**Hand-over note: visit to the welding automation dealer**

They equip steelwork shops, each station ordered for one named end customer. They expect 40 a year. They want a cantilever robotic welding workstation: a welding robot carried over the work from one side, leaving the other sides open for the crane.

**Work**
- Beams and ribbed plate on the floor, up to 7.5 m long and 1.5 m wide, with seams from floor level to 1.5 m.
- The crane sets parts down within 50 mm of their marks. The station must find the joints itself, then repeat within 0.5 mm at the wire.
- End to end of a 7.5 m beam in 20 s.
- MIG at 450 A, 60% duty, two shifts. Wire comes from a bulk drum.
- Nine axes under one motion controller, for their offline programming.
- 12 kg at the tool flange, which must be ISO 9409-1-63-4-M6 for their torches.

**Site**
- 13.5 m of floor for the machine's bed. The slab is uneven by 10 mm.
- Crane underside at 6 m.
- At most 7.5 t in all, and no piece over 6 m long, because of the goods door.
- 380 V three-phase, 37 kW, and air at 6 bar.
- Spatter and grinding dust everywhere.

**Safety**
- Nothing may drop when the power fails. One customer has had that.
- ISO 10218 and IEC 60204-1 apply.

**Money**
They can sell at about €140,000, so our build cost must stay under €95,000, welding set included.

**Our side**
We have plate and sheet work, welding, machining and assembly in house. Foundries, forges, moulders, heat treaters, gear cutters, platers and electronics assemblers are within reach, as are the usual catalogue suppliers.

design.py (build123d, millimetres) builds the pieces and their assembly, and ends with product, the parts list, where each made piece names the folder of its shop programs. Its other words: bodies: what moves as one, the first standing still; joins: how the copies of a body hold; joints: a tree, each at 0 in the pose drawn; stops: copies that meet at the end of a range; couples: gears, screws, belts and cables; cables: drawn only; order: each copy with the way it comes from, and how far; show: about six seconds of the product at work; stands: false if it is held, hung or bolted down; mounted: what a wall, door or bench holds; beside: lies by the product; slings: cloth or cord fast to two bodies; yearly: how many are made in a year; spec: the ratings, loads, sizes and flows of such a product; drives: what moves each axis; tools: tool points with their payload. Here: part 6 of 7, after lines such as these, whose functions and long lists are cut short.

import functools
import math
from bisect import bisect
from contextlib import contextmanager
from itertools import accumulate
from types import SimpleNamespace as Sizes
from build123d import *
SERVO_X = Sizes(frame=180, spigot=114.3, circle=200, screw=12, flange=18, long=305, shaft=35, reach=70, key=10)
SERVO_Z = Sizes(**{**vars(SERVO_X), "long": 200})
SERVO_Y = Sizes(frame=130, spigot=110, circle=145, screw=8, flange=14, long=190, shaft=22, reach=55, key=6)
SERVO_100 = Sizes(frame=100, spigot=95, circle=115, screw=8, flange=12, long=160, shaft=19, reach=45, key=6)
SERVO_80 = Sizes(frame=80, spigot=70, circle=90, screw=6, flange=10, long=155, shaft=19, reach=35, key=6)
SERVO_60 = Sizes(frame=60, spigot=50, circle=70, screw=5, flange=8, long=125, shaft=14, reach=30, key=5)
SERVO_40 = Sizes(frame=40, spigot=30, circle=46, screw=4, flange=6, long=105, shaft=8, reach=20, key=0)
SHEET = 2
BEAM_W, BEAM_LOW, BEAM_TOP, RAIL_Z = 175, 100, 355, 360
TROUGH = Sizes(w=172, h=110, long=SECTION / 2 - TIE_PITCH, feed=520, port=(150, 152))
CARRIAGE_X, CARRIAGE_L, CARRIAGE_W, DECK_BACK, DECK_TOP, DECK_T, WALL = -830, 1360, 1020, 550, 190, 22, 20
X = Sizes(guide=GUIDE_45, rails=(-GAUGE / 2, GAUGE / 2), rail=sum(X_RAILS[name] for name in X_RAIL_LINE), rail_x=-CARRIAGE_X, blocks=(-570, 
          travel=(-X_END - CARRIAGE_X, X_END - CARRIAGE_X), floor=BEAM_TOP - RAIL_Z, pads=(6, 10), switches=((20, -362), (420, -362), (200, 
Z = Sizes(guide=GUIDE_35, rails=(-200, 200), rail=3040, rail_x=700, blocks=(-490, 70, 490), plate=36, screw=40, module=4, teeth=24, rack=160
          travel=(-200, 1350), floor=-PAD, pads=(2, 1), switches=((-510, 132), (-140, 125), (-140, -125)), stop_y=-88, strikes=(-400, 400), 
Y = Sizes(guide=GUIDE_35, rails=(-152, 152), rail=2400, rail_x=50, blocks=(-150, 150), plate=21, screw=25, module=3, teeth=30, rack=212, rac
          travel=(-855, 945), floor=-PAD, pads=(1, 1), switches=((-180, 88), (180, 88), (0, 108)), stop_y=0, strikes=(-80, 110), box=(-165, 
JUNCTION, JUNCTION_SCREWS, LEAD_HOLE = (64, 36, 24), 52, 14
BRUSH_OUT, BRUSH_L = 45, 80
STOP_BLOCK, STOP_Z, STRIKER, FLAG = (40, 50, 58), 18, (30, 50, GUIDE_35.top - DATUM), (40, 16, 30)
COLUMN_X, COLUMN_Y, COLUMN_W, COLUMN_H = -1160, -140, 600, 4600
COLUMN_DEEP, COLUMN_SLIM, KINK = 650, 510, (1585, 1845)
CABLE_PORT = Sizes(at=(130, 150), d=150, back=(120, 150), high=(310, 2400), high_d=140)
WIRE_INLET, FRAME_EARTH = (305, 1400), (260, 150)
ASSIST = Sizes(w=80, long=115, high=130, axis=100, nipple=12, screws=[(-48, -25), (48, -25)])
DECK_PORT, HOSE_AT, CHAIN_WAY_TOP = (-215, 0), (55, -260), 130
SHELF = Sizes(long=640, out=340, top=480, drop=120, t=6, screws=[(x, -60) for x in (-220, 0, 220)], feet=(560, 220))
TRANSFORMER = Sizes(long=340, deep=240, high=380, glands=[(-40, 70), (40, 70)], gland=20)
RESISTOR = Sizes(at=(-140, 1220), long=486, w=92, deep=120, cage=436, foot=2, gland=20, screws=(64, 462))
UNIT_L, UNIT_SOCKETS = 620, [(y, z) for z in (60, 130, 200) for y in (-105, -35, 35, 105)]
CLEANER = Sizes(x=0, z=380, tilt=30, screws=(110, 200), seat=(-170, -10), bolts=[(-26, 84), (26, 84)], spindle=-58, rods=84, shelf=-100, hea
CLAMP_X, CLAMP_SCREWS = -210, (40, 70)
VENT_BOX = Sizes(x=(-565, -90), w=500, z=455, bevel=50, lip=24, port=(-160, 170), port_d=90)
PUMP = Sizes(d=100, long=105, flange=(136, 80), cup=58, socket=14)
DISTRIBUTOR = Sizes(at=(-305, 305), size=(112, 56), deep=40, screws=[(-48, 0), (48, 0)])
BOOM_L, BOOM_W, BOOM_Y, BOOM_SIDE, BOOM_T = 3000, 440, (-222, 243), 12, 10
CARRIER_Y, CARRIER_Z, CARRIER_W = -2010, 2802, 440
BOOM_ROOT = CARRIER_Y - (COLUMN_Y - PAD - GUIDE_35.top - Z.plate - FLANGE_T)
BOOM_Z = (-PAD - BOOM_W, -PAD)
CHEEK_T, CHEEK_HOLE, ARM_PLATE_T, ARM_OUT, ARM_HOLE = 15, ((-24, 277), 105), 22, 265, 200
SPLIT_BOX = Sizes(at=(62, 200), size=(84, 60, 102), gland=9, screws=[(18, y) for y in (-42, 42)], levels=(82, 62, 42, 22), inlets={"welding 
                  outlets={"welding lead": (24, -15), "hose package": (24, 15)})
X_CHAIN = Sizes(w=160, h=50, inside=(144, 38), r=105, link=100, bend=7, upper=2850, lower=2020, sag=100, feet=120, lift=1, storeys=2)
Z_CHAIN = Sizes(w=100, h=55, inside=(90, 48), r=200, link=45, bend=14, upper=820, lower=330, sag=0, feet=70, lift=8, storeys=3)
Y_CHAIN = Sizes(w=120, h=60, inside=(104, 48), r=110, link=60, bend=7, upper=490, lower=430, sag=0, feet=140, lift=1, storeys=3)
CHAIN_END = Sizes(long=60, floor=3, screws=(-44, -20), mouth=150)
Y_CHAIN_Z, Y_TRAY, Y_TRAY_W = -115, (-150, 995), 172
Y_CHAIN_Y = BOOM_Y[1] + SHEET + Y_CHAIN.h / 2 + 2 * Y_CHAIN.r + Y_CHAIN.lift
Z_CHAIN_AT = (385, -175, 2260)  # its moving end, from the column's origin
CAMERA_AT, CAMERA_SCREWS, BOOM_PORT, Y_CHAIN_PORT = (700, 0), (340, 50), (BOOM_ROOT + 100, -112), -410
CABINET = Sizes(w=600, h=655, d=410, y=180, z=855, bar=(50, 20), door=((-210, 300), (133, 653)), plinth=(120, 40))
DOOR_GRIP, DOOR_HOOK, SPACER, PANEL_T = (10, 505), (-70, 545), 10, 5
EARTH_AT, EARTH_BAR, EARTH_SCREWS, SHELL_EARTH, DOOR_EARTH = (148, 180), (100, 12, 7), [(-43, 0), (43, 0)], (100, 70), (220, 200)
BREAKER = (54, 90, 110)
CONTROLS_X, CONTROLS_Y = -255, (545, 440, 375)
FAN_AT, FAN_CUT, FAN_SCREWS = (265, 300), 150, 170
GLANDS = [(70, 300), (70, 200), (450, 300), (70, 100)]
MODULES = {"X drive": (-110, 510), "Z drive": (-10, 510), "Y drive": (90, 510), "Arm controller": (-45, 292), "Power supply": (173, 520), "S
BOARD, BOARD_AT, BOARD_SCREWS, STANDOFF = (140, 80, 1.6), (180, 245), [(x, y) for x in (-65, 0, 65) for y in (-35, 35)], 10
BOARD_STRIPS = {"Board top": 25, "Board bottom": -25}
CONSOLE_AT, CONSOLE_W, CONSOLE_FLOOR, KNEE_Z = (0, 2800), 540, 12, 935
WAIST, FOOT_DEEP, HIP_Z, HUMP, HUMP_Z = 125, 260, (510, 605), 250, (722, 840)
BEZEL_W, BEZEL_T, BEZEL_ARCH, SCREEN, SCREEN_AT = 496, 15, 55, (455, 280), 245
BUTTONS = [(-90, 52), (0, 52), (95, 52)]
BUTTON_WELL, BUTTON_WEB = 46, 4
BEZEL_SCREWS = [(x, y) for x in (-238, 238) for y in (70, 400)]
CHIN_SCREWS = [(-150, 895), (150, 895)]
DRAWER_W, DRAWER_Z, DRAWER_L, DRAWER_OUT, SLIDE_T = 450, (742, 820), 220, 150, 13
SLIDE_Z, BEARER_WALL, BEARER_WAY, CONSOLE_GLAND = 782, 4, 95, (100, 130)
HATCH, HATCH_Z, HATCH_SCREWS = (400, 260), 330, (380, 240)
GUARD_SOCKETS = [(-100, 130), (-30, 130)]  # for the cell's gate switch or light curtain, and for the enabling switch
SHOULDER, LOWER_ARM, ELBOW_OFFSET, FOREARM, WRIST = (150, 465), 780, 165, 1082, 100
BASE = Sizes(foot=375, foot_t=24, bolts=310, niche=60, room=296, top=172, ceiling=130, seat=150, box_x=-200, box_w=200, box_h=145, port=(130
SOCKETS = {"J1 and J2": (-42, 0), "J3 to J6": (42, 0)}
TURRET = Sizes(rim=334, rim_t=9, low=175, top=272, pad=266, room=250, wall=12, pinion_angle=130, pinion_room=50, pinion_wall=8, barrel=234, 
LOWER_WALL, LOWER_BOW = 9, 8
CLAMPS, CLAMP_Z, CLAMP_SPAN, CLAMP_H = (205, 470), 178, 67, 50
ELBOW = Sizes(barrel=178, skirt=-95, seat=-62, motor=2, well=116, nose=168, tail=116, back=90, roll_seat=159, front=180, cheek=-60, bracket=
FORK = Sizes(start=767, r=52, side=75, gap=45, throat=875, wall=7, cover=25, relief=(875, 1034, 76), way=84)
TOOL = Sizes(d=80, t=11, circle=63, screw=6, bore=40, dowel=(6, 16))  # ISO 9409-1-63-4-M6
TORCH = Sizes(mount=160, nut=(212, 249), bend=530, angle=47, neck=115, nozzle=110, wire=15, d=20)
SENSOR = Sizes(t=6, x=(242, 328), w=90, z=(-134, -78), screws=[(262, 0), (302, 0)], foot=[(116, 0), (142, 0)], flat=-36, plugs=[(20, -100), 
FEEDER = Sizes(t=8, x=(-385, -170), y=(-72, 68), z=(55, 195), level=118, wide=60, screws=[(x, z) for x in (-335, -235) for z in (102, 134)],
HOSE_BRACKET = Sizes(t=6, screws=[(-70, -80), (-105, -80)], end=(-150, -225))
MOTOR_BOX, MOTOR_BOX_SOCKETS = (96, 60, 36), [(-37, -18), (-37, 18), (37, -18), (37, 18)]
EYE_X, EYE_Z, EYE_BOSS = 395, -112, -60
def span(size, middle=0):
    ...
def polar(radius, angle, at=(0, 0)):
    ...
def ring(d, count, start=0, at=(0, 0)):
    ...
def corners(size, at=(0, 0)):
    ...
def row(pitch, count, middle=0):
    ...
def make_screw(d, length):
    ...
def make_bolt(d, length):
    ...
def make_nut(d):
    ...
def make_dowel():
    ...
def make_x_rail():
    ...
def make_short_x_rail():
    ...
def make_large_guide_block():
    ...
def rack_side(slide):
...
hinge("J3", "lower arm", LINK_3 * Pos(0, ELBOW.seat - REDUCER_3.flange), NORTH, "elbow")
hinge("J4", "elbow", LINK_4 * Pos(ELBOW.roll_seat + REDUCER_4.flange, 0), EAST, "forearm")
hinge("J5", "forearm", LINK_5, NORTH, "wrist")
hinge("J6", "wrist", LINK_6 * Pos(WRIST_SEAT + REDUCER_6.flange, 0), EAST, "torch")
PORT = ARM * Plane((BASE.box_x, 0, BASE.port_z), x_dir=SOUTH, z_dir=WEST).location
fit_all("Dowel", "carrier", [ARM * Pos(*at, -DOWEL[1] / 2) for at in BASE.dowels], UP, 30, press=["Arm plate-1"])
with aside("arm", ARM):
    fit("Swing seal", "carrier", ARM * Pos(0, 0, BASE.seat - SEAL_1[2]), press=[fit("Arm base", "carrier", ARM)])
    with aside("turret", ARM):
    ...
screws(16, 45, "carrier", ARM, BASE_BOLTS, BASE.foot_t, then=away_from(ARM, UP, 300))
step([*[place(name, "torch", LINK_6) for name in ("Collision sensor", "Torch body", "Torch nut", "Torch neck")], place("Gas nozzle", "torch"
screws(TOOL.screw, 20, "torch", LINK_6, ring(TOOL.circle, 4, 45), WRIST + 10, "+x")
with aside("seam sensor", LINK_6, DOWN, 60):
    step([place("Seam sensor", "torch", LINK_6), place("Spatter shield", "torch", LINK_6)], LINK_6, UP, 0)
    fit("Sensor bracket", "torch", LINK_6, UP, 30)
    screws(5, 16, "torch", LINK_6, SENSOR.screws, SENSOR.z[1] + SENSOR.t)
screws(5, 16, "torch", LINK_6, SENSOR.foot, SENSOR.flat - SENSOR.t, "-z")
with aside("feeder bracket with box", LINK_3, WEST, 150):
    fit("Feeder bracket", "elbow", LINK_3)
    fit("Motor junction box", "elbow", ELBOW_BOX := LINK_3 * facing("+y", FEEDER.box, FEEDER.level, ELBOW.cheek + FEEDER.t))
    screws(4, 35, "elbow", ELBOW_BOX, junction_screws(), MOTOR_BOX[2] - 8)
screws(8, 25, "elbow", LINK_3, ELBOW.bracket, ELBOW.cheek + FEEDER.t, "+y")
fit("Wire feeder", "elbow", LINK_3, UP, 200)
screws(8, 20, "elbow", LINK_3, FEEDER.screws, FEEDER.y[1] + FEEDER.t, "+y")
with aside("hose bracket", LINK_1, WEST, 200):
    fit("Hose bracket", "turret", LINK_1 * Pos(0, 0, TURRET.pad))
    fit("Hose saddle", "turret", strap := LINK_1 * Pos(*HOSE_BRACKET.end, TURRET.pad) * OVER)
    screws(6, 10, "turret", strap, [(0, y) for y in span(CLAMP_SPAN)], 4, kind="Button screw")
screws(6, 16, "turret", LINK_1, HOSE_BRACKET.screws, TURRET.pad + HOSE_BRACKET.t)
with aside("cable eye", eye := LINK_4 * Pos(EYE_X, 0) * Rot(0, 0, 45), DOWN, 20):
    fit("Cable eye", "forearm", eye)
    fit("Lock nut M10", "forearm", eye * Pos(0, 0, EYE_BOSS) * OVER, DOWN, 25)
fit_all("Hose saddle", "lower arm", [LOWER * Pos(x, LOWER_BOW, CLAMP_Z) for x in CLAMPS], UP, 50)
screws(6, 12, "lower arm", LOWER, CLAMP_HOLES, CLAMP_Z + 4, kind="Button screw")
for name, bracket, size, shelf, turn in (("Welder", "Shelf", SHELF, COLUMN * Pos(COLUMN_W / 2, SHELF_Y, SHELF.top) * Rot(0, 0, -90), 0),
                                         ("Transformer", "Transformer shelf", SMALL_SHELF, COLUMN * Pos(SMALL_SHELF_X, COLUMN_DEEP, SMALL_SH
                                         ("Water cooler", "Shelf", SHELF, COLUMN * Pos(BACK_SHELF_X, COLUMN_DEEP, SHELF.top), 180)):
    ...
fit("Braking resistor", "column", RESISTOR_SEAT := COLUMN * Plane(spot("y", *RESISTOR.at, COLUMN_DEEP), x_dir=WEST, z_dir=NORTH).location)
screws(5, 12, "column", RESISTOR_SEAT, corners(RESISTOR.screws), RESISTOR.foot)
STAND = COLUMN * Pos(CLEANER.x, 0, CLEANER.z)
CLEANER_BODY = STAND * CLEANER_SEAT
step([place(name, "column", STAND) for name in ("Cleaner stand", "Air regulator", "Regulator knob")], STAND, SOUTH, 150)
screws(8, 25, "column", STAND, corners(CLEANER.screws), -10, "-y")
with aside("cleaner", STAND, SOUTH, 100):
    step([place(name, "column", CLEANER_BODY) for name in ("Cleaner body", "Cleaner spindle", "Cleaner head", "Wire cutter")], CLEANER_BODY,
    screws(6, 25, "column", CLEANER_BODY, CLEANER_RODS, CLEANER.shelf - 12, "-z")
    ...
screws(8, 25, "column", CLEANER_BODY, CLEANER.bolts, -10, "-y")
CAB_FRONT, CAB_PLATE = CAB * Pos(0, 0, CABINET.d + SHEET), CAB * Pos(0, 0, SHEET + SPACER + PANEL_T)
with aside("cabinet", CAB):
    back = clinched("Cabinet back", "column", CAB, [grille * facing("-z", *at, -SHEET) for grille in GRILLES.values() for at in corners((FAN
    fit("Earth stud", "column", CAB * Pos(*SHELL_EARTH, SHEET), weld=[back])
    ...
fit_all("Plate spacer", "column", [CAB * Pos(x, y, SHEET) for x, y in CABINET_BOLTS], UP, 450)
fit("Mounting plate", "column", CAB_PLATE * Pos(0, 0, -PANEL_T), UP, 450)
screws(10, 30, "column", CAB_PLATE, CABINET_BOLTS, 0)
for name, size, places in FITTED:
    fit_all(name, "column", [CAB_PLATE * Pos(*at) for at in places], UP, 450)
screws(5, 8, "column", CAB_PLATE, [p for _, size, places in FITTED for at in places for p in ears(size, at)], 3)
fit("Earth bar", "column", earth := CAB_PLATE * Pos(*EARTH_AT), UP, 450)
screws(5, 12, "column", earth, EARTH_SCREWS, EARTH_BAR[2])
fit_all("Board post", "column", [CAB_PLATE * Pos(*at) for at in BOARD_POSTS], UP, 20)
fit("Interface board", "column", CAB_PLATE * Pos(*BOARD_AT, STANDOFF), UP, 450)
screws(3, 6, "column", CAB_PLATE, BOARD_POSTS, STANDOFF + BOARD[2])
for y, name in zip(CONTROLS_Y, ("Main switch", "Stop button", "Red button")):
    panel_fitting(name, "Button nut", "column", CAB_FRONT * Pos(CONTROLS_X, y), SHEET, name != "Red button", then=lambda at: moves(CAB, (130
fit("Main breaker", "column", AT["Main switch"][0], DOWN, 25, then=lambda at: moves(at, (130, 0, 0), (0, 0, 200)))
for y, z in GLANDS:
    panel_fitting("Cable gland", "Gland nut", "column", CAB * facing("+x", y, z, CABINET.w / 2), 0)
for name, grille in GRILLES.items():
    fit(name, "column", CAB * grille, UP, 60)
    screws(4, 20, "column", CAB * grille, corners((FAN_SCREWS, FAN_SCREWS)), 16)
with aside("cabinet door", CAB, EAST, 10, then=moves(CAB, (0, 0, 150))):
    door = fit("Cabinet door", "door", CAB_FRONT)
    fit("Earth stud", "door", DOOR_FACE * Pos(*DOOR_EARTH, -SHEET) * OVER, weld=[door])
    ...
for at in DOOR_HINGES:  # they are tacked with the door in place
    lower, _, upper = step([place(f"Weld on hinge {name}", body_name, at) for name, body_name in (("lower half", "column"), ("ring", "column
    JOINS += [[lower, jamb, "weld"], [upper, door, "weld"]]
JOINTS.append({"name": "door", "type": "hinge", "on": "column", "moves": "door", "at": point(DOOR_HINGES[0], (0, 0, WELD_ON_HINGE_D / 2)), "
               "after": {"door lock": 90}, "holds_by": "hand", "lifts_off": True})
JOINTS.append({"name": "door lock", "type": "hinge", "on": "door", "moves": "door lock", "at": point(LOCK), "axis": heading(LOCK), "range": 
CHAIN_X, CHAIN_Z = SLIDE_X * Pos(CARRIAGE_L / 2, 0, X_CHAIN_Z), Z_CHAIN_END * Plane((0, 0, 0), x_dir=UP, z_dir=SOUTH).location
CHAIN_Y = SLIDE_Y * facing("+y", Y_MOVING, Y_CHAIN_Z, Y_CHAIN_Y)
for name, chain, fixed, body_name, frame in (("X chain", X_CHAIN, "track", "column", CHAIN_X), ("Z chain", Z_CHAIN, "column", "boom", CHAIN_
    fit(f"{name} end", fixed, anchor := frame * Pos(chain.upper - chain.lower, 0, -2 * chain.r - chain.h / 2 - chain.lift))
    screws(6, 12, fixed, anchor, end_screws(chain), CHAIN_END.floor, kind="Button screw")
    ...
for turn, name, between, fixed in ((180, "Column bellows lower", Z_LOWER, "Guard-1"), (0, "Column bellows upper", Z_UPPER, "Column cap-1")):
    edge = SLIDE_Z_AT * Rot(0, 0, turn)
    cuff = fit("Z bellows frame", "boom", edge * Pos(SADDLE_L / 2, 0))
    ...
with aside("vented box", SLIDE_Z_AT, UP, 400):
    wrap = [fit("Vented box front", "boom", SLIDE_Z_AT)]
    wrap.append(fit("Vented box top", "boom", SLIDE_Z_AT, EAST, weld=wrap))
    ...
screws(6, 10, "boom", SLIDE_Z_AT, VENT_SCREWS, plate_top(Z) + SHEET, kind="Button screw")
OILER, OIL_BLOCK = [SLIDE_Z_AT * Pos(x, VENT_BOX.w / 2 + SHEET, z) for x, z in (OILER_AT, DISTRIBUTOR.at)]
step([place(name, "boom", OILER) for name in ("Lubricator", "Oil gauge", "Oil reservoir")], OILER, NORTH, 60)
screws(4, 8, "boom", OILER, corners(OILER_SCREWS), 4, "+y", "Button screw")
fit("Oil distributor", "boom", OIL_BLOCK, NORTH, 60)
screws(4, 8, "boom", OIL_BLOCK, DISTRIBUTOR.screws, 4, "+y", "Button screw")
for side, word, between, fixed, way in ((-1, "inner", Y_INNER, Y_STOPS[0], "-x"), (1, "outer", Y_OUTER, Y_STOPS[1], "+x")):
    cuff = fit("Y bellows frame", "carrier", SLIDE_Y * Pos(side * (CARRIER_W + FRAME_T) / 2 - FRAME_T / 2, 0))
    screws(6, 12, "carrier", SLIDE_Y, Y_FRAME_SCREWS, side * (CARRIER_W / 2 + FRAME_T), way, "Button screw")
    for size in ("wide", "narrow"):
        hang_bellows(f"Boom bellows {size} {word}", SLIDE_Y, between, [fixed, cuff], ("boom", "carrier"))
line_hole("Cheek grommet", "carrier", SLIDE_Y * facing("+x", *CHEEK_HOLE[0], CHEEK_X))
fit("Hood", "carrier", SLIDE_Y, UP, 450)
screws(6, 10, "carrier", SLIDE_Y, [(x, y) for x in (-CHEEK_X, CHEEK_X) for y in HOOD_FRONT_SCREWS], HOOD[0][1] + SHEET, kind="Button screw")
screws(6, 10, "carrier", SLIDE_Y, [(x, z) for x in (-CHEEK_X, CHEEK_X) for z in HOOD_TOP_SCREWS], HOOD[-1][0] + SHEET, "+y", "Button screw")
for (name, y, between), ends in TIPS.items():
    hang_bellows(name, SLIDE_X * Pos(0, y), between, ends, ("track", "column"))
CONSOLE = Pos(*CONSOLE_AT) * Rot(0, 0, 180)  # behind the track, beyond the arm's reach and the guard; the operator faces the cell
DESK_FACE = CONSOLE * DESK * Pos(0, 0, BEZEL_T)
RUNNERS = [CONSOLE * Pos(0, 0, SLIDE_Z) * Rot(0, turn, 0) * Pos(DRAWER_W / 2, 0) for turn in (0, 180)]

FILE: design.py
with aside("console", CONSOLE):
    base = fit("Console base", "track", CONSOLE)
    skins = [clinched("Console front", "track", CONSOLE, [DESK * facing("-z", *at, -SHEET) for at in BEZEL_SCREWS] + [facing("+y", *at, SHEET) for at in CHIN_SCREWS], SOUTH, weld=[base]),
             clinched("Console lower back", "track", CONSOLE, [facing("-y", *at, FOOT_DEEP - SHEET) for at in corners(HATCH_SCREWS, (0, HATCH_Z))], NORTH, weld=[base])]
    skins.append(fit("Console upper back", "track", CONSOLE, EAST, 600, weld=skins))
    for side, runner in zip((1, -1), RUNNERS):
        with aside(f"console side {(3 - side) // 2}", runner, EAST):
            cheek = fit("Console side", "track", CONSOLE * Pos(side * (CONSOLE_W - SHEET) / 2, 0))
            fit("Slide bearer", "track", runner, WEST, weld=[cheek])
            fit("Slide channel", "track", runner, WEST)
            screws(4, 8, "track", runner, SLIDE_SCREWS, SLIDE_T - 2, "-x", "Button screw")
        JOINS += [[cheek, other, "weld"] for other in (base, *skins)]
    fit("Bezel", "track", CONSOLE * DESK)
    screws(4, 12, "track", CONSOLE * DESK, BEZEL_SCREWS, 7)
    fit("Chin panel", "track", CONSOLE, SOUTH)
    screws(4, 12, "track", CONSOLE, CHIN_SCREWS, -7, "-y")
    for at, name in zip(BUTTONS, ("Green button", "Green button", "Stop button")):
        panel_fitting(name, "Button nut", "track", DESK_FACE * Pos(*at), BUTTON_WEB, name == "Stop button", then=lambda at: moves(DESK_FACE, (0, SCREEN_AT - BUTTONS[0][1], 0), (0, 0, 200)))
    panel_fitting("Cable gland", "Gland nut", "track", CONSOLE * facing("+y", *CONSOLE_GLAND, FOOT_DEEP), 0, then=lambda at: moves(CONSOLE, (0, 0, HATCH_Z - CONSOLE_GLAND[1]), (0, 200, 0)))
    for at in GUARD_SOCKETS:
        panel_fitting("Signal socket", "Signal nut", "track", CONSOLE * facing("+y", *at, FOOT_DEEP), SHEET, then=lambda at: moves(CONSOLE, (0, 0, HATCH_Z - at.position.Z), (0, 200, 0)))
    fit("Console hatch", "track", hatch := CONSOLE * facing("+y", 0, HATCH_Z, FOOT_DEEP))
    screws(4, 8, "track", hatch, corners(HATCH_SCREWS), SHEET, kind="Button screw")
    JOINS.append([*step([place("Panel computer", "track", DESK_FACE), place("Touch glass", "track", DESK_FACE)], DESK_FACE, UP, 80), "glue"])
    screws(4, 12, "track", DESK_FACE, SCREEN_SCREWS, 4)
    with aside("drawer", CONSOLE, SOUTH):
        fit("Drawer front", "drawer", CONSOLE, SOUTH, weld=[fit("Drawer tray", "drawer", CONSOLE)])
        for runner in RUNNERS:
            fit("Slide runner", "drawer", runner, EAST)
            screws(4, 8, "drawer", runner, RUNNER_SCREWS, -SHEET, "-x", "Button screw")
JOINTS.append({"name": "drawer", "type": "slide", "on": "track", "moves": "drawer", "at": point(RUNNERS[0], (5, 100, 0)), "axis": heading(CONSOLE, SOUTH), "range": [0, DRAWER_OUT], "comes_out": True})


# ---- Cables. A route is a list of (body, point, whether it hangs free there); a laid cable is bent at each corner.
def in_lane(points, lane, across):
    """In a bundle a cable keeps its lane."""
    points = [Vector(p) for p in points]
    if any(lane):
        ways = [(b - a).normalized() for a, b in zip(points, points[1:])]
        off = Vector(across) * lane[0] + ways[0].cross(Vector(across)) * lane[1]
        for k, (a, b) in enumerate(zip([ways[0], *ways], [*ways, ways[-1]])):
            mitre = (a + b).normalized()
            points[k] += off - a * (off.dot(mitre) / a.dot(mitre))
            off -= mitre * 2 * off.dot(mitre)
    return points


def run(body_name, frame, *points, lane=(0, 0), across=EAST):
    return [(body_name, Vector(point(frame, tuple(p))), False) for p in in_lane(points, lane, across)]


def hung(body_name, frame, *points, **bundle):
    return [(body_name, p, True) for _, p, _ in run(body_name, frame, *points, **bundle)]


def strand(route, lane, across):
    """One line of a bundle that follows the route."""
    return [(body_name, p, free) for (body_name, _, free), p in zip(route, in_lane([p for _, p, _ in route], lane, across))]


def cable(d, *routes, finish="black rubber", bend=4):
    nodes, through = [node for route in routes for node in route], []
    legs = [b[1] - a[1] for a, b in zip(nodes, nodes[1:])]
    turns = list(zip([legs[0], *legs], [*legs, legs[-1]]))
    needs = [0 if free else bend * d * math.tan(math.radians(a.get_angle(b)) / 2) for (*_, free), (a, b) in zip(nodes, turns)]
    for k, ((body_name, p, _), (a, b)) in enumerate(zip(nodes, turns)):
        if needs[k] < 1:
            marks = [(p, (a / a.length ** 2 + b / b.length ** 2).normalized())]
        else:
            reach = needs[k] * min(1, (a.length - 1) / (needs[k] + needs[k - 1]), (b.length - 1) / (needs[k] + needs[k + 1]))
            marks = [(p - a.normalized() * reach, a.normalized()), (p + b.normalized() * reach, b.normalized())]
        through += [[body_name, [round(c, 2) for c in at], [round(c, 4) for c in way]] for at, way in marks]
    CABLES.append({"d": d, "finish": finish, "through": through})


def in_chain(body_name, frame, chain, lane, short=0):
    return hung(body_name, frame, *[(x - 1.5 * (x > chain.upper), 0, z) for x, z in chain_pins(chain)[short:][::-1]], lane=lane, across=NORTH)


def to_motor(body_name, joint, servo, *via):
    """Points given as (x, y) in the plane of the motor's socket, then the socket."""
    return run(body_name, MOTORS[joint], *[(x, y, -0.88 * servo.long) for x, y in (*via, (servo.frame / 2, 0))])


def to_box(body_name, k, rise):
    x, y = row(11, 4)[k % 4], -9 if k < 4 else 9
    return run(body_name, BOXES[body_name], (x, y, JUNCTION[2] + rise), (x, y, JUNCTION[2]))


def to_unit(name, k, out):
    return run("column", AT[name][0], *[(-UNIT_L / 2 - 12 - x, *UNIT_SOCKETS[k]) for x in (out, 0)])


def terminal(name, x, level):
    """Out of a terminal in the cabinet, x from the middle of its strip, to a level above the mounting plate."""
    if name in MODULES:
        (u, v), (_, h, d) = MODULES[name], next(size for _, size, places in FITTED if MODULES[name] in places)
        at = (u + x, v - h / 2 + 11, d - 18)
    elif name in BOARD_STRIPS:
        at = (BOARD_AT[0] + x, BOARD_AT[1] + BOARD_STRIPS[name], STANDOFF + BOARD[2])
    elif name == "Earth bar":
        at = (EARTH_AT[0] + x, EARTH_AT[1], EARTH_BAR[2])
    elif name == "Main switch":
        return run("column", CAB_PLATE, *[(CONTROLS_X + BREAKER[0] / 2 + out, CONTROLS_Y[0] + x, level) for out in (0, 90)])
    else:
        at = (CONTROLS_X + x, CONTROLS_Y[("Main switch", "Stop", "Cycle stop").index(name)], CABINET.d - SPACER - PANEL_T + BARREL[0][1] + 2 * (name != "Cycle stop"))
    return run("column", CAB_PLATE, at, (*at[:2], level))


def from_cabinet(gland, lane):
    """Through a gland, down outside, and into the column by its left port."""
    (y, z), out = GLANDS[gland], (-85, -75, -130, -175)[gland]
    inside = ([(225, 190, z), (225, y, z)], [(150, y, 345), (150, y, z)], [(215, y, z)], [(100, y - 20, 345), (100, y - 20, z), (215, y, z)])[gland]
    x, _, high = point(COLUMN.inverse() * CAB, (0, y, z))
    u, v = polar(46, (45, 315, 225, 135)[gland], CABLE_PORT.at)
    return run("column", COLUMN, *[point(COLUMN.inverse() * CAB, p) for p in inside], (x, out, high), (x, out, v), (max(x, -440), u, v), (-190, u, v), lane=lane, across=(EAST, UP, UP, UP)[gland])


def floor_x(name):
    """Where a line of the X chain passes under the rear beam; those of the outer storey lie beyond the others."""
    y, v = X_LANES[name]
    return TROUGH.feed - y + (110 if v < 0 else -30)


def from_floor(name):
    """From behind the track, up through the trough's floor under the glide deck, through the X chain and the carriage, up into the column."""
    (y, v), x, low = X_LANES[name], floor_x(name), LINES[name] / 2
    level, out, rise = RAIL_Z + X_CHAIN_Z - 2 * X_CHAIN.r + v, 3 - v, DECK_PORT[0] - v
    return (run("track", Pos(), (x, 900, low), (x, y, low), (TROUGH.feed - 35 - v, y, level), (X_FIXED - 20, y, level)) + in_chain("column", CHAIN_X, X_CHAIN, (y, v), 1)
            + hung("column", CHAIN_X, (10, y, out), (-60, y, out)) + run("column", SLIDE_X, (rise, y, X_CHAIN_Z + out), (rise, y, DECK_TOP + CABLE_PORT.at[1] - y)))


def through_z_chain(lane):
    return run("column", CHAIN_Z, (Z_CHAIN.upper - Z_CHAIN.lower - 140, lane[0], lane[1] - 2 * Z_CHAIN.r)) + in_chain("boom", CHAIN_Z, Z_CHAIN, lane)


def up_column(lane):
    x, (port_y, port_z) = Z_CHAIN_AT[0], CABLE_PORT.high
    return run("column", COLUMN, (x, port_y, port_z + 130), (x, port_y, port_z), (170, port_y, port_z), (60, port_y + 20, port_z - 100), (60, port_y + 20, 260), lane=(lane[0], -lane[1]), across=WEST)[::-1] + through_z_chain(lane)


def down_into_boom(lane):
    x, y, z = point(Z_CHAIN_END.inverse() * SLIDE_Y, (*BOOM_PORT, BOOM_Z[0]))
    return run("boom", Z_CHAIN_END, (0, 0, 0), (0, 0, z), (2.2 * x, 2.2 * y, z), lane=lane, across=WEST)[1:] + run("boom", SLIDE_Y, (BOOM_ROOT + 480, lane[1], sum(BOOM_Z) / 2 - lane[0]))


def into_boom(lane):
    return up_column(lane) + down_into_boom(lane)


def box_port(lane):
    """From under the Z chain's moving end into the vented box."""
    x, y, z = point(Z_CHAIN_END.inverse() * SLIDE_Z_AT, (VENT_BOX.port[0], -VENT_BOX.w / 2, VENT_BOX.port[1]))
    u, v = lane
    return run("boom", Z_CHAIN_END, (-u, y - v, z + u - 30), (x - 90, y - v, z + u - 30))


def into_box(lane):
    return up_column(lane) + run("boom", Z_CHAIN_END, (-lane[0], lane[1], -60)) + box_port(lane)


def along_boom(lane):
    """Inside the boom, up through its top, and through the Y chain."""
    z, low = Y_CHAIN_Z, Y_CHAIN_Y - 2 * Y_CHAIN.r
    along = run("boom", SLIDE_Y, (Y_CHAIN_PORT - 110, BOOM_Y[1] - 115, z), (Y_CHAIN_PORT + 45, low, z), (Y_TRAY[0] - 60, low, z), lane=lane, across=DOWN)
    return run("boom", SLIDE_Y, (Y_CHAIN_PORT - 280, lane[1], sum(BOOM_Z) / 2 - lane[0])) + along + in_chain("carrier", CHAIN_Y, Y_CHAIN, lane, 3)


def down_into_hood(lane):
    top = (Y_MOVING + CHAIN_END.mouth, Y_CHAIN_Y, Y_CHAIN_Z)
    closed_up = (0.85 * lane[0], lane[1])  # past the last divider, to pass between the tray and the shield
    return along_boom(lane) + run("carrier", SLIDE_Y, top, (5, *top[1:]), (-20, 361, Y_CHAIN_Z), (-15, 351, 145), (-15, 165, 145), lane=closed_up, across=DOWN)[1:]


def into_hood(lane):
    return into_boom(lane) + down_into_hood(lane)


def box_to_hood(lane):
    return box_port(lane)[::-1] + down_into_boom(lane) + down_into_hood(lane)

def into_split_box(name, lane, z):
    *route, (_, corner, _), _ = into_hood(lane)
    return route + run("carrier", SPLIT, *[(SPLIT_BOX.inlets[name], y, z) for y in (point(SPLIT.inverse(), tuple(corner))[1], SPLIT_BOX.size[1] / 2 + SPLIT_BOX.gland)])


def through_cheek(x, y, z):
    return run("carrier", SLIDE_Y, *[(u, CHEEK_HOLE[0][0] + y, CHEEK_HOLE[0][1] + z) for u in (x, CARRIER_W / 2 + 75)])


def out_of_hood(y, z):
    """Under the split box, and behind the lines that leave it."""
    return run("carrier", SLIDE_Y, (140 + y, 105 + y, 205 + z)) + through_cheek(140 + y, y, z)


def out_of_split_box(name, y, z):
    front, level = SPLIT_BOX.size[2] + SPLIT_BOX.gland, CHEEK_HOLE[0][1] + z - plate_top(Y)
    return run("carrier", SPLIT, *[(*SPLIT_BOX.outlets[name], w) for w in (front, level)]) + through_cheek(110, y, z)


def storey(level, *names, wide=Z_CHAIN.inside[0]):
    """Lanes side by side in one storey of a chain, with a divider between each two. A level under 0 lies on the outside of the bend."""
    gap = (wide - sum(LINES[name] for name in names)) / len(names)
    return {name: (edge - (LINES[name] + gap + wide) / 2, level) for name, edge in zip(names, accumulate(LINES[name] + gap for name in names))}


def foursome(name):
    """Towards their terminals the four single lines of one lead are tied two by two: each with its place in that square, and its colour."""
    lines = SINGLES[name]
    return [(line, tied, EARTH if line.endswith("PE") else "black rubber") for line, tied in zip(lines, corners([LINES[lines[0]]] * 2))]


# Supply rails:
#   380 V three-phase, 32 A, from the hall: main switch with circuit breaker, two contactors in series, then the X, Z and Y drives and the transformer.
#   200 V three-phase, 23 A, from the transformer: the arm controller's amplifier, for the six 200 V motors.
#   380 V three-phase, 50 A, from the hall: the welder, which has its own breaker and feeds the water cooler, and with 24 V, 8 A the three wire feeders.
#   Earth: from the main switch to the earth bar, and from there to each drive, the controller, the power supply, the cabinet, its door, the column, the saddle and on to the Y carriage.
#     The motors and the transformer have an earth core in their cables; the boom is bolted to the saddle on bare faces.
#   24 V, 20 A, from the power supply, ahead of the contactors: nine brakes 135 W, logic of drives and controller 70, console 60, interface board 45, camera 30, relay and coils 18, fan 8, seam finder 6; 15.5 A in all.
# Each motor has one hybrid cable with its phases, earth, brake and encoder: X (4 mm2), Z and Y (2.5 mm2) from their drives;
#   J1 and J2 (2.5 mm2 each) from the arm controller by the shoulder socket; J3 (1 mm2) to J6 in two cables, for two motors each, to the arm socket, and on in one to the elbow's motor junction box.
# The Z drive's brake chopper feeds the resistor behind the column in place of its own, by one cable (1.5 mm2) with both leads, earth and the thermal switch, which trips the drive.
# Limit and home switches reach the interface board by each slide's junction box, the torch cleaner by that of X, rail clamps and lubricator by that of Z, each with an output of its own.
# The scan camera, the seam finder and the console have Ethernet and 24 V from the arm controller; the seam finder's cable also brings it the collision sensor's contact. The welder has CANopen.
# Every cable in a drag chain is a chain cable (class 6 strands, TPE or PUR sheath) rated for a moving bend of 7.5 diameters, and the hoses there are polyurethane.
#   The heavy leads run as sheathed single cores, 0.6/1 kV: the supply 4 x 10 mm2 and the welder's mains 4 x 16 mm2 (three phases and earth), the work return and the welding lead each 4 x 35 mm2 in parallel, cut to one length.
#   Gas, water out and back (each 8 x 1) and the elbow feeder's cable lie singly too. From the split box under the hood these go on in the hose package's sleeve, and the welding lead as one core of 120 mm2.
# The stop buttons and the cell's guard, which plugs into the console beside the enabling switch, open the safety relay. At once it cuts the arc and has all nine drives brake under power;
#   0.5 s later it takes their torque off and drops the contactors, the brakes and the rail clamps, as a mains failure does. The console's left green button resets it; the cabinet's red one ends the cycle.
CABLES, RED, PALE, EARTH = [], "#c8282a plastic", "#c9c2c4 plastic", "#9ab520 plastic"
CORES = {"supply": 8, "welder mains": 9.5, "work return": 12.5, "welding lead": 12.5}
SINGLES = {**{name: [f"{name} {core}" for core in ("L1", "L2", "L3", "PE")] for name in ("supply", "welder mains")},
           **{name: [f"{name} {core}" for core in (1, 2, 3, 4)] for name in ("work return", "welding lead")}, "hose package": ["torch gas", "water out", "water back", "elbow feeder"]}
PAIRS = {"J1 and J2": ("J1", "J2"), "J3 to J6": ("J3 and J4", "J5 and J6")}
LINES = {"welding lead": 21, "hose package": 22, "J3 to J6": 16,  # on the arm only
         "wire": 12, "feeder": 6, "Y box": 6, "earth": 6, "X oil": 4, "Y oil": 4, "J1": 12, "J2": 12, "J3 and J4": 12, "J5 and J6": 11, "Y motor": 12, "seam finder": 9, "camera": 6, "Z motor": 13, "Z box": 7,
         "air": 10, "gas": 10, "safety": 10, "console": 10, **{line: d for name, d in (CORES | {"hose package": 8}).items() for line in SINGLES[name]}}
X_LANES = (storey(-9, *SINGLES["work return"], *SINGLES["welder mains"], wide=116)
           | storey(10, "air", *SINGLES["supply"], "gas", "safety", "console", wide=X_CHAIN.inside[0]))
LANES = (storey(-16.5, "Y motor", *PAIRS["J1 and J2"], *PAIRS["J3 to J6"], "Z motor")  # in the Z and Y chains
         | storey(0, "wire", *SINGLES["welding lead"], "earth", "Y oil")
         | storey(16.5, "seam finder", *SINGLES["hose package"], "camera", "Z box", "X oil", "feeder", "Y box"))

# In the cabinet
LINKS = [(12, "Main switch", -25, "Contactor", -18, 305), (10, "Contactor", 0, "Second contactor", 0, 150), (12, "Second contactor", -18, "Y drive", 25, 240), (10, "Y drive", 12, "Z drive", 25, 225), (10, "Z drive", 12, "X drive", 25, 225),
         (6, "Contactor", 12, "Power supply", -18, 160), (4, "Power supply", 18, "Safety relay", -14, 140), (4, "Safety relay", -8, "Contactor", 22, 135), (4, "Safety relay", -2, "Second contactor", 24, 130),
         (5, "Safety relay", 4, "Stop", 0, 275), (4, "Arm controller", -100, "Cycle stop", 0, 280), (5, "Power supply", 8, "Board top", -52, 170), (4, "Safety relay", 15, "Board top", -30, 145),
         (6, "Power supply", 0, "Arm controller", 100, 275), (5, "Safety relay", -5, "Arm controller", 25, 290), (8, "Board top", 25, "Arm controller", 85, 280),
         (6, "Arm controller", -120, "X drive", 0, 275), (6, "X drive", -10, "Z drive", 0, 215), (6, "Z drive", -10, "Y drive", 0, 215)]
for k, name in enumerate(("Y drive", "Z drive", "X drive")):  # 24 V for logic and brake; quick stop and both channels of safe torque off
    LINKS += [(5, "Power supply", (-13, 4, 13)[k], name, 35, 250 + 6 * k), (5, "Safety relay", (-11, 1, 10)[k], name, -16, 286 + 6 * k)]
for d, a, u, b, v, level in LINKS:
    cable(d, terminal(a, u, level), terminal(b, v, level)[::-1])
cable(4, terminal("Power supply", -8, 200), run("column", CAB, *[(CABINET.w / 2 - x, *FAN_AT) for x in (70, 40)]))
FRAME_STUD, SADDLE_STUD, CARRIER_STUD, SHELL_STUD, DOOR_STUD = [run(body_name, stud, (0, 0, 70), (0, 0, 16)) for body_name, stud in zip(("column", "boom", "carrier", "column", "door"), AT["Earth stud"])]
EARTHED = [(55, SHELL_STUD), (260, hung("column", CAB, (170, 300, 315), (235, 330, 330), (255, 260, 335)) + DOOR_STUD), (200, from_cabinet(1, (7, -11))[1:-2] + FRAME_STUD), (330, from_cabinet(3, (0, -14)) + into_box(LANES["earth"]) + SADDLE_STUD)]
EARTHED += [(level, terminal(name, x, level)[::-1]) for name, x, level in (("Main switch", 0, 345), ("Arm controller", 125, 300), ("X drive", -36, 352), ("Z drive", -36, 360), ("Y drive", -36, 368), ("Power supply", -21, 190))]
for x, (level, onward) in zip(row(7, len(EARTHED)), EARTHED):
    cable(LINES["earth"], terminal("Earth bar", x, level), onward, finish=EARTH)
cable(LINES["earth"], SADDLE_STUD[::-1], box_to_hood(LANES["earth"]), run("carrier", SLIDE_Y, (125, 110, 150), (125, -150, 150)), CARRIER_STUD, finish=EARTH)

# From the hall and the console
for line, tied, sheath in foursome("supply"):
    cable(LINES[line], from_floor(line), strand(from_cabinet(0, (8, 0))[::-1] + terminal("Main switch", 25, 320)[::-1], tied, UP), finish=sheath)
BEHIND = [(CABLE_PORT.back[0], 430, CABLE_PORT.back[1]), (CABLE_PORT.back[0], 840, CABLE_PORT.back[1]), (470, 840, CABLE_PORT.back[1]), (470, 840, 380)]
for name, lane, k in (("welder mains", (30, 0), 0), ("work return", (0, 0), 1)):
    for line, tied, sheath in foursome(name):
        cable(LINES[line], from_floor(line), strand(run("column", COLUMN, *BEHIND, lane=lane) + to_unit("Welder", k, 130), tied, EAST), finish=sheath)
cable(LINES["gas"], from_floor("gas"), run("column", COLUMN, *BEHIND, lane=(0, 25)), to_unit("Welder", 4, 130))
for name, x, side, k in (("Second contactor", 14, -1, 0), ("Arm controller", 115, 1, 1)):  # 380 V to the transformer, and 200 V back
    cable(13, terminal(name, x, 330), from_cabinet(3, (8 * side, -2)), run("column", COLUMN, *BEHIND, lane=(8 * side, 48)),
          run("column", AT["Transformer"][0], *[(TRANSFORMER.long / 2 + TRANSFORMER.gland + out, *TRANSFORMER.glands[k]) for out in (150, 0)]))
cable(10, to_unit("Water cooler", 4, 70)[::-1], to_unit("Welder", 7, 60))
for k, finish in ((0, "#2a62c8 plastic"), (1, RED)):  # water out and back, to the start of the hose package
    cable(8, to_unit("Water cooler", 8 + k, 70)[::-1], to_unit("Welder", 11 - k, 60), finish=finish)
WAY_X = (CONSOLE_INSIDE[1] + DRAWER_W / 2 + SLIDE_T) / 2
SCREEN_EDGE = SCREEN_AT - SCREEN[1] / 2 + 19
cable(LINES["console"], run("track", DESK_FACE, (180, SCREEN_EDGE, -38), (180, 70, -38)), run("track", CONSOLE, (WAY_X, BEARER_WAY, 880), (WAY_X, BEARER_WAY, 600), *[(CONSOLE_GLAND[0], y, CONSOLE_GLAND[1]) for y in (BEARER_WAY, 330)], (CONSOLE_GLAND[0], 400, 5)),
      from_floor("console"), from_cabinet(0, (-10, 0))[::-1], terminal("Arm controller", 70, 310)[::-1])
# One safety cable brings the relay the cores of both sockets, the stop button and the reset button, which are looped from one to the next
STOP_BACK, RESET_BACK = [run("track", DESK_FACE, (*BUTTONS[k], BARREL[0][1] + k), (*BUTTONS[k], -75)) for k in (2, 0)]
GUARD_BACK, ENABLE_BACK = [run("track", CONSOLE, (x, FOOT_DEEP - 9, z), (x, FOOT_DEEP - 70, z)) for x, z in GUARD_SOCKETS]
cable(4, RESET_BACK, STOP_BACK[::-1])
cable(6, STOP_BACK, run("track", CONSOLE, (-WAY_X, BEARER_WAY, 880), (-WAY_X, BEARER_WAY, 560)), GUARD_BACK[::-1])
cable(8, GUARD_BACK, ENABLE_BACK[::-1])
cable(LINES["safety"], ENABLE_BACK, run("track", CONSOLE, *[(CONSOLE_GLAND[0] - 12, y, CONSOLE_GLAND[1]) for y in (FOOT_DEEP - 70, 330)], (CONSOLE_GLAND[0] - 20, 400, 5)),
      from_floor("safety"), from_cabinet(0, (-5, 13))[::-1], terminal("Safety relay", 7, 320)[::-1])
cable(4, run("track", DESK_FACE, (*BUTTONS[1], BARREL[0][1]), (*BUTTONS[1], -75), *[(BUTTONS[1][0], SCREEN_EDGE + 30, z) for z in (-75, -50)]))  # cycle start
AIR_IN, AIR_OUT = [(x, CLEANER.regulator[1], 140) for x in span(46)]
for d, start, y, end in (  # the cleaner's air and its valve
        (LINES["air"], from_floor("air")[:-2] + run("column", SLIDE_X, (HOSE_AT[0], X_LANES["air"][0], X_CHAIN_Z - 5)), -3, hung("column", STAND, (-150, -98, -50), (-113, -52, 105)) + run("column", STAND, (AIR_IN[0] - 25, *AIR_IN[1:]), AIR_IN)),
        (5, to_box("column", 7, 25)[::-1], -12, hung("column", STAND, (-125, -195, -150)) + run("column", CLEANER_BODY, *[(x, *CLEANER.ports) for x in (-70, -30)]))):
    cable(d, start, run("column", SLIDE_X, *[(HOSE_AT[0], HOSE_AT[1] + y + 6, z) for z in (120, DECK_TOP + 40)]), hung("column", COLUMN, (90, y - 135, 48), (-83, y - 125, 135)), end)
cable(8, run("column", STAND, AIR_OUT, (AIR_OUT[0] + 30, *AIR_OUT[1:])), hung("column", STAND, (95, -90, 95), (115, -215, -50)), run("column", CLEANER_BODY, *[(x, *CLEANER.ports) for x in (95, 67)]))

# The three slides
cable(16, terminal("X drive", -28, 330), from_cabinet(1, (0, 0)), run("column", COLUMN, (200, *CABLE_PORT.at), (490, *CABLE_PORT.at)), to_motor("column", "X", SERVO_X, (170, 0)))
SMALL_LANES = ring(26, 6)
cable(LINES["Z motor"], terminal("Z drive", -28, 300), from_cabinet(2, SMALL_LANES[0]), into_box(LANES["Z motor"]), to_motor("boom", "Z", SERVO_Z, (170, 0)))
cable(9, terminal("Z drive", 18, 310), from_cabinet(3, (10, 10)), run("column", COLUMN, *BEHIND[:2], lane=(-28, 40)), run("column", COLUMN, *[(RESISTOR.at[0], COLUMN_DEEP + SHELF.out + 15, z) for z in (SHELF.top - 60, SHELF.top + 330)]),
      run("column", RESISTOR_SEAT, *[(0, -RESISTOR.cage / 2 - RESISTOR.gland - out, RESISTOR.deep / 2) for out in (110, 0)]))
cable(LINES["Y motor"], terminal("Y drive", -28, 280), from_cabinet(2, SMALL_LANES[5]), into_hood(LANES["Y motor"]), to_motor("carrier", "Y", SERVO_Y, (125, 60), (125, 0)))
cable(6, terminal("Board bottom", -44, 300), from_cabinet(1, SMALL_LANES[0]), run("column", SLIDE_X, (DECK_PORT[0], 66, 300), (DECK_PORT[0], 66, 115), (-20, 66, 115)), to_box("column", 4, 32))
cable(LINES["Z box"], terminal("Board bottom", 0, 300), from_cabinet(1, SMALL_LANES[1]), into_box(LANES["Z box"]), run("boom", SLIDE_Z_AT, (Z.box[0], -150, 180)), to_box("boom", 3, 70))
cable(LINES["Y box"], terminal("Board bottom", 44, 300), from_cabinet(1, SMALL_LANES[2]), into_hood(LANES["Y box"]), run("carrier", SLIDE_Y, (-40, 95, 145), (Y.box[0], 95, 145)), to_box("carrier", 0, 75))
cable(LINES["camera"], terminal("Arm controller", 55, 320), from_cabinet(1, SMALL_LANES[3]), into_boom(LANES["camera"]), run("boom", SLIDE_Y, (*CAMERA_AT, sum(BOOM_Z) / 2), (*CAMERA_AT, BOOM_Z[0])))
for slide, body_name, frame, ports in ((X, "column", SLIDE_X, (0, 3, 2)), (Z, "boom", SLIDE_Z_AT, (4, 7, 2, 1, 6)), (Y, "carrier", SLIDE_Y, (7, 6, 5))):
    ends = [(*at, slide.floor + FLAG[2] + 87) for at in slide.switches] + [(CLAMP_X, y, Z.guide.top) for y in Z.rails]
    for k, (x, y, z) in zip(ports, ends):
        rise, corner = 28 + 2 * k, slide.box[0] + row(11, 4)[k % 4]
        level = plate_top(slide) + JUNCTION[2] + rise
        cable(5, to_box(body_name, k, rise)[::-1], run(body_name, frame, *[(corner, y, level)] * (abs(x - corner) > 60), (x, y, level), (x, y, z)))
cable(5, to_box("boom", 5, 80)[::-1], run("boom", OILER, (-200, -90, 0), (0, -90, 0), (0, -PUMP.socket, 0)))

# Oil from the lubricator to the distributor, and on to a brush on each rack
OIL = "#d8cf8e plastic"
cable(6, run("boom", OILER, (8, 22, PUMP.d / 2 + 3)), run("boom", OIL_BLOCK, (28, 22, -DISTRIBUTOR.size[1] / 2 - 4)), finish=OIL)
for slide, body_name, frame, (u, v), onward in (
        (Z, "boom", SLIDE_Z_AT, (11, 0), []),
        (Y, "carrier", SLIDE_Y, (0, 11), box_to_hood(LANES["Y oil"]) + run("carrier", SLIDE_Y, (brush_at(Y)[0], 120, 150))),
        (X, "column", SLIDE_X, (0, -11), into_box(LANES["X oil"])[::-1] + run("column", SLIDE_X, (DECK_PORT[0], -70, 300), (DECK_PORT[0], -70, 120), (brush_at(X)[0], -70, 120)))):
    tip = rack_side(slide) + 0.5 + BRUSH_L
    cable(4, run("boom", OIL_BLOCK, (u, 0, v), (u, -60, v), (155, -110, v - 115)), onward, run(body_name, frame, (*brush_at(slide), tip + 35), (*brush_at(slide), tip)), finish=OIL)

# The arm. Its motor and data lines (torsion cables, 360 degrees a metre) plug into the base, lie there in a slack turn, and go on through the bore of J1: 800 of each shares the twist.
# The welding lead and the hose package stay outside, in a loop that hangs from the hood and wraps round the base. The bundle has a loop at J2 and another at J3.
STRAP_Z = TURRET.pad - CLAMP_H / 2
BUNDLE = (run("turret", LINK_1, (0, 0, 185), (0, 0, 325), (-120, 0, 302)) + hung("turret", LINK_1, (-185, 0, 290), (-264, -33, 266), (-297, -112, 250), (-264, -192, 244))
          + hung("turret", LINK_1, *[(x, HOSE_BRACKET.end[1], STRAP_Z) for x in row(35, 3, HOSE_BRACKET.end[0])], (20, -228, 232), (170, -224, 258), (290, -220, 345))
          + hung("lower arm", LOWER, (95, -110, 222)) + run("lower arm", LOWER, *[(x, LOWER_BOW, CLAMP_Z + CLAMP_H / 2) for x in (CLAMPS[0] - 80, CLAMPS[1] + 40)]))
ARM_LANES = {"welding lead": (11, 8), "hose package": (-11, 8), "J3 to J6": (13, -11), "wire": (-14, -10), "seam finder": (-1, -10)}


def in_bundle(name):
    return strand(BUNDLE, ARM_LANES[name], heading(LINK_1, NORTH))


def to_socket(name, out):
    return run("carrier", PORT, (*SOCKETS[name], out), (*SOCKETS[name], 51))


def through_base(at, onward, level, behind=-9):
    """From behind the connector plate, once round the inside of the base at that level, and up to the route's start."""
    turn = [(*polar(r, angle), level + rise) for r, angle, rise in ((122, 125, 0), (124, 70, 0), (124, 10, 0), (120, -50, 0), (105, -110, 0), (70, -170, (100 - level) / 4))]
    x, y, _ = point(ARM.inverse(), tuple(onward[0][1]))
    return hung("carrier", PORT, (*at, behind), (*at, -25)) + hung("carrier", ARM, *turn, (x, y, BASE.ceiling - 5), (x, y, BASE.ceiling + 5)) + onward


def to_elbow_box(at, rise):
    return run("elbow", ELBOW_BOX, (*at, MOTOR_BOX[2] + rise), (*at, MOTOR_BOX[2]))


for k, (name, pair) in enumerate(PAIRS.items()):  # each pair is tied together from the hood on, and shares a plug
    x, y = SOCKETS[name]
    onward = (out_of_hood(-2 + 22 * k, -18 + 12 * k) + hung("carrier", ARM, (-45 - 20 * k, -285, -40), (-40 - 25 * k, -270, 90 - 20 * k), (-160, -240 + 15 * k, 150 - 25 * k))
              + run("carrier", PORT, (x + 110, y + 5, 170 - 35 * k)) + to_socket(name, 140 - 25 * k))
    for n, (line, side) in enumerate(zip(pair, span(-LINES[pair[0]])), 2 * k):
        cable(LINES[line], terminal("Arm controller", -15 - 20 * n, 305 + 14 * n), from_cabinet(2, SMALL_LANES[1 + n]), into_hood(LANES[line]), strand(onward, (side, 0), heading(SLIDE_Y, EAST)))
cable(12, through_base(SOCKETS["J1 and J2"], run("turret", LINK_1, (23, 5, 185), (23, 5, 290), (0, 15, 340)), 56), to_motor("turret", "J1", SERVO_100, (112, 0)), bend=3.2)
cable(12, through_base(SOCKETS["J1 and J2"], run("turret", LINK_1, (22, -8, 185), (22, -8, 290), (12, 30, 370), (8, 60, SHOULDER[1])), 42), to_motor("turret", "J2", SERVO_100, (140, 0)))
cable(LINES["J3 to J6"], through_base(SOCKETS["J3 to J6"], in_bundle("J3 to J6"), 26), hung("lower arm", LOWER, (605, 30, 200), (715, 74, 198)), hung("elbow", LINK_3, (-100, -150, -5), (-125, -60, 10)),
      run("elbow", LINK_3, (-105, 50, 70)), to_elbow_box((0, 0), 75), finish=PALE)
cable(9, to_elbow_box(MOTOR_BOX_SOCKETS[1], 110)[::-1], run("elbow", LINK_3, (-80, 138, 70)), to_motor("elbow", "J3", SERVO_80, (80, 0)))
cable(8, to_elbow_box(MOTOR_BOX_SOCKETS[0], 160)[::-1], to_motor("elbow", "J4", SERVO_60, (72, 0)))
for k, y, onward in ((3, -5, run("forearm", LINK_4, (620, -5, 10), (720, -15, 30), (FORK.throat - 3, -15, 30)) + to_motor("forearm", "J5", SERVO_40, (45, 0))), (2, 5, run("forearm", LINK_4, (600, 5, 10)) + to_motor("forearm", "J6", SERVO_40, (70, 0)))):
    cable(7, to_elbow_box(MOTOR_BOX_SOCKETS[k], 37 - y)[::-1], run("elbow", LINK_3, (25, 21 - y, ELBOW_OFFSET + 12), (68, y, ELBOW_OFFSET + 10)), onward)

# Welding: single lines to the split box, lead and hose package from there to the feeder, then the torch cable through the hollow wrist
cable(6, terminal("Arm controller", 40, 320), from_cabinet(1, SMALL_LANES[4]), run("column", COLUMN, *BEHIND, lane=(0, -25)), to_unit("Welder", 5, 130))
FEEDER_OUT = (FEEDER.x[1] + 40, *ROLL_AXIS)
ELBOW_SLACK = {"welding lead": [(630, -45, 260), (750, 90, 225), (-230, -100, -50)], "hose package": [(650, -20, 245), (735, 100, 235), (-265, -80, -55)]}
for k, name, y, finish, loop in ((2, "welding lead", -12, RED, [(-135, -275, -65), (-295, -255, 150), (-370, -225, 175), (-505, -130, 185), (-445, 0, 225)]),
                                 (3, "hose package", 12, "black rubber", [(-60, -305, 0), (-190, -230, 85), (-330, -155, 25), (-480, -30, 135), (-330, -10, 235)])):
    first, *rest = in_bundle(name)[5:]
    for (line, tied, sheath), z in zip(foursome(name), SPLIT_BOX.levels):
        cable(LINES[line], strand(run("column", COLUMN, *BEHIND, lane=(-30, y)) + to_unit("Welder", k, 130), tied, EAST)[::-1], into_split_box(name, LANES[line], z), finish=sheath)
    cable(LINES[name], out_of_split_box(name, -26, y), hung("carrier", ARM, *loop), [first, rest[0]], finish=finish)
    cable(LINES[name], rest, hung("lower arm", LOWER, *ELBOW_SLACK[name][:2]),
          hung("elbow", LINK_3, ELBOW_SLACK[name][2]), run("elbow", LINK_3, *[(sum(FEEDER.x) / 2 - y + 10, 10, z) for z in (-15, FEEDER.z[0])]), bend=3.2)
TORCH_CABLE, TORCH_CABLE_Z = 20, -31  # it bows freely in the open fork and lies along the spindle's wide bore
TORCH_SLACK = [(200, 0, -4), (210, 0, -4), (330, 35, -6), (480, -29, -6), (630, 31, -10)]  # it snakes in the forearm, and J5 draws it straight
cable(TORCH_CABLE, run("elbow", LINK_3, FEEDER_OUT, (ELBOW.back - 20, 0, ELBOW_OFFSET - 4)), hung("forearm", LINK_4, *TORCH_SLACK, (FORK.start, -14, TORCH_CABLE_Z), (FORK.throat - 35, -16, TORCH_CABLE_Z)),
      hung("forearm", LINK_4, (FOREARM - 135, 25, TORCH_CABLE_Z), (FOREARM - 55, 8, TORCH_CABLE_Z + 4)), hung("wrist", LINK_5, *[(x, 0, 0) for x in (50, 60)]), run("torch", LINK_6, (TORCH.mount, 0, 0)))

# The wire runs in a roller-lined conduit (friction 0.05, bends of R70 at least), in two stages. One assist feeder draws it from the drum and pushes it up through both chains;
# the second, under the hood, draws it on and pushes it straight down the bore of J1 to the feeder on the elbow.
NIPPLE = ASSIST.long / 2 + ASSIST.nipple
cable(LINES["wire"], run("column", PUSHER, (0, NIPPLE, ASSIST.axis), (0, 300, ASSIST.axis)), run("column", CHAIN_Z, (0, LANES["wire"][0], LANES["wire"][1] - 2 * Z_CHAIN.r)), through_z_chain(LANES["wire"]), down_into_boom(LANES["wire"]), along_boom(LANES["wire"]),
      run("carrier", SLIDE_Y, (45, Y_CHAIN_Y - LANES["wire"][1], Y_CHAIN_Z - LANES["wire"][0]), (-40, 385, -80)), run("carrier", BOOSTER, (0, 185, ASSIST.axis), (0, NIPPLE, ASSIST.axis)), bend=15)
cable(LINES["wire"], run("carrier", BOOSTER, (0, -NIPPLE, ASSIST.axis), (0, -240, ASSIST.axis)), run("carrier", ARM, (8, -15, 20)), in_bundle("wire")[:1],
      hung("turret", LINK_1, (12, -14, 258), (-10, -14, 308), (-70, -16, 330), (-190, -26, 308), (-275, -80, 274), (-272, -160, 258)), in_bundle("wire")[7:], hung("lower arm", LOWER, (620, 28, 204), (780, 66, 204)),
      hung("elbow", LINK_3, (-55, -150, 100), (-20, -85, 225), (-45, -20, 325), (-170, 0, 366), (-310, 0, 345), *[(x, 0, z) for x, z in (polar(72, a, (FEEDER.x[0] - 25, ELBOW_OFFSET + 72)) for a in row(45, 5, 180))], (FEEDER.x[0] - 20, *ROLL_AXIS)), bend=15)
PUSHER_PLUG, BOOSTER_PLUG = [run(body_name, at, (0, 0, ASSIST.high + 45), (0, 0, ASSIST.high + 8)) for body_name, at in (("column", PUSHER), ("carrier", BOOSTER))]
cable(LINES["feeder"], to_unit("Welder", 8, 60)[::-1], run("column", COLUMN, (COLUMN_W / 2 + 200, 760, WIRE_INLET[1] - 300)), PUSHER_PLUG)
cable(LINES["feeder"], to_unit("Welder", 6, 130)[::-1], run("column", COLUMN, *BEHIND, lane=(12, -30))[::-1], into_hood(LANES["feeder"]), run("carrier", SLIDE_Y, (-30, 140, 245)), BOOSTER_PLUG)

# Seam finder and collision sensor. The cable slides through the forearm's eye and draws on its loop at the elbow as J4 and J6 turn.
cable(LINES["seam finder"], terminal("Arm controller", 10, 330), from_cabinet(3, (0, 12)), into_hood(LANES["seam finder"]), out_of_hood(-2, 24), hung("carrier", ARM, (-110, -305, -25), (-215, -265, 105), (-370, -150, 115)), run("carrier", PORT, (0, 0, 200), (0, 0, 39)))
cable(LINES["seam finder"], through_base((0, 0), in_bundle("seam finder"), 68, -6), hung("lower arm", LOWER, (615, 24, 216), (760, 78, 214)), hung("elbow", LINK_3, (-95, -150, 60), (-70, -95, 170), (-10, -92, 268), (75, -70, 338), (250, -70, 400), (405, -88, 372)),
      hung("forearm", LINK_4, (435, -78, 55), (395, -50, -60)), run("forearm", LINK_4, (EYE_X - 22, -22, EYE_Z), (EYE_X + 25, 25, EYE_Z)), hung("forearm", LINK_4, (640, -20, -80), (880, -55, -90), (1030, -60, -66)),
      hung("wrist", LINK_4, (1140, -15, -46), (1192, 30, -5)), run("torch", LINK_6, *[(SENSOR.x[0] - SENSOR.plug[1] - x, *SENSOR.plugs[0]) for x in (40, 0)]))
cable(4, run("torch", LINK_6, *[(x, *SENSOR.plugs[1]) for x in (SENSOR.x[0] - 22, 150)], (130, 62, -50), (130, 62, 0), (130, TOOL.d / 2, 0)))

if __name__ == "__main__":
    assembly = Compound(children=[
        AT["Column bellows lower"][0] * make_column_bellows_lower(),  # Column bellows lower-1
        AT["Column bellows upper"][0] * make_column_bellows_upper(),  # Column bellows upper-1
        AT["Boom bellows wide inner"][0] * make_boom_bellows_wide_inner(),  # Boom bellows wide inner-1
        AT["Boom bellows narrow inner"][0] * make_boom_bellows_narrow_inner(),  # Boom bellows narrow inner-1
        AT["Boom bellows wide outer"][0] * make_boom_bellows_wide_outer(),  # Boom bellows wide outer-1
        AT["Boom bellows narrow outer"][0] * make_boom_bellows_narrow_outer(),  # Boom bellows narrow outer-1
        *[at * make_track_bellows_left() for at in AT["Track bellows left"]],  # Track bellows left
        *[at * make_track_bellows_right() for at in AT["Track bellows right"]],  # Track bellows right
        *[at * make_foot_flange() for at in AT["Foot flange"]],  # Foot flange
        *[at * make_beam_web() for at in AT["Beam web"]],  # Beam web
        *[at * make_front_top_flange() for at in AT["Front top flange"]],  # Front top flange
        *[at * make_x_rail_pad() for at in AT["X rail pad"]],  # X rail pad
        *[at * make_beam_end_plate() for at in AT["Beam end plate"]],  # Beam end plate
        *[at * make_beam_rib() for at in AT["Beam rib"]],  # Beam rib
        *[at * make_cross_tie() for at in AT["Cross tie"]],  # Cross tie
        AT["Left rear top flange"][0] * make_left_rear_top_flange(),  # Left rear top flange-1
        *[at * make_x_rack_pad() for at in AT["X rack pad"]],  # X rack pad
        *[at * make_post_foot() for at in AT["Post foot"]],  # Post foot
        *[at * make_buffer_post() for at in AT["Buffer post"]],  # Buffer post
        *[at * make_track_flag() for at in AT["Track flag"]],  # Track flag
        *[at * make_switch_flag() for at in AT["Switch flag"]],  # Switch flag
        *[at * make_x_feed_tray() for at in AT["X feed tray"]],  # X feed tray
        *[at * make_x_chain_tray() for at in AT["X chain tray"]],  # X chain tray
        *[at * make_long_glide_deck() for at in AT["Long glide deck"]],  # Long glide deck
        *[at * make_track_buffer() for at in AT["Track buffer"]],  # Track buffer
        *[at * make_foot_plate() for at in AT["Foot plate"]],  # Foot plate
        *[at * make_levelling_foot() for at in AT["Levelling foot"]],  # Levelling foot
        *[at * make_nut(24) for at in AT["Nut M24"]],  # Nut M24
        *[at * make_foot_collar() for at in AT["Foot collar"]],  # Foot collar
        AT["Rear top flange"][0] * make_rear_top_flange(),  # Rear top flange-1
        AT["Short glide deck"][0] * make_short_glide_deck(),  # Short glide deck-1
        *[at * make_dowel() for at in AT["Dowel"]],  # Dowel
        *[at * make_bolt(16, 50) for at in AT["Bolt M16x50"]],  # Bolt M16x50
        *[at * make_nut(16) for at in AT["Nut M16"]],  # Nut M16
        *[at * make_x_rail() for at in AT["X rail"]],  # X rail
        *[at * make_short_x_rail() for at in AT["Short X rail"]],  # Short X rail
        *[at * make_screw(12, 45) for at in AT["Screw M12x45"]],  # Screw M12x45
        AT["X rack"][0] * make_x_rack(),  # X rack-1
        *[at * make_screw(8, 40) for at in AT["Screw M8x40"]],  # Screw M8x40
        *[at * make_large_guide_block() for at in AT["Large guide block"]],  # Large guide block
        AT["Carriage sole"][0] * make_carriage_sole(),  # Carriage sole-1
        *[at * make_jack_lug() for at in AT["Jack lug"]],  # Jack lug
        *[at * make_thrust_block() for at in AT["Thrust block"]],  # Thrust block
        *[at * make_carriage_side() for at in AT["Carriage side"]],  # Carriage side
        *[at * make_carriage_cross_wall() for at in AT["Carriage cross wall"]],  # Carriage cross wall
        AT["Carriage deck"][0] * make_carriage_deck(),  # Carriage deck-1
        *[at * make_screw(12, 30) for at in AT["Screw M12x30"]],  # Screw M12x30
        *[at * make_drive_plate() for at in AT["Drive plate"]],  # Drive plate
        AT["X gearbox"][0] * make_x_gearbox(),  # X gearbox-1
        AT["X gearbox output"][0] * make_x_gearbox_output(),  # X gearbox output-1
        AT["X gearbox input"][0] * make_x_gearbox_input(),  # X gearbox input-1
        *[at * make_screw(10, 20) for at in AT["Screw M10x20"]],  # Screw M10x20
        *[at * make_travel_pinion() for at in AT["Travel pinion"]],  # Travel pinion
        *[at * make_pinion_washer() for at in AT["Pinion washer"]],  # Pinion washer
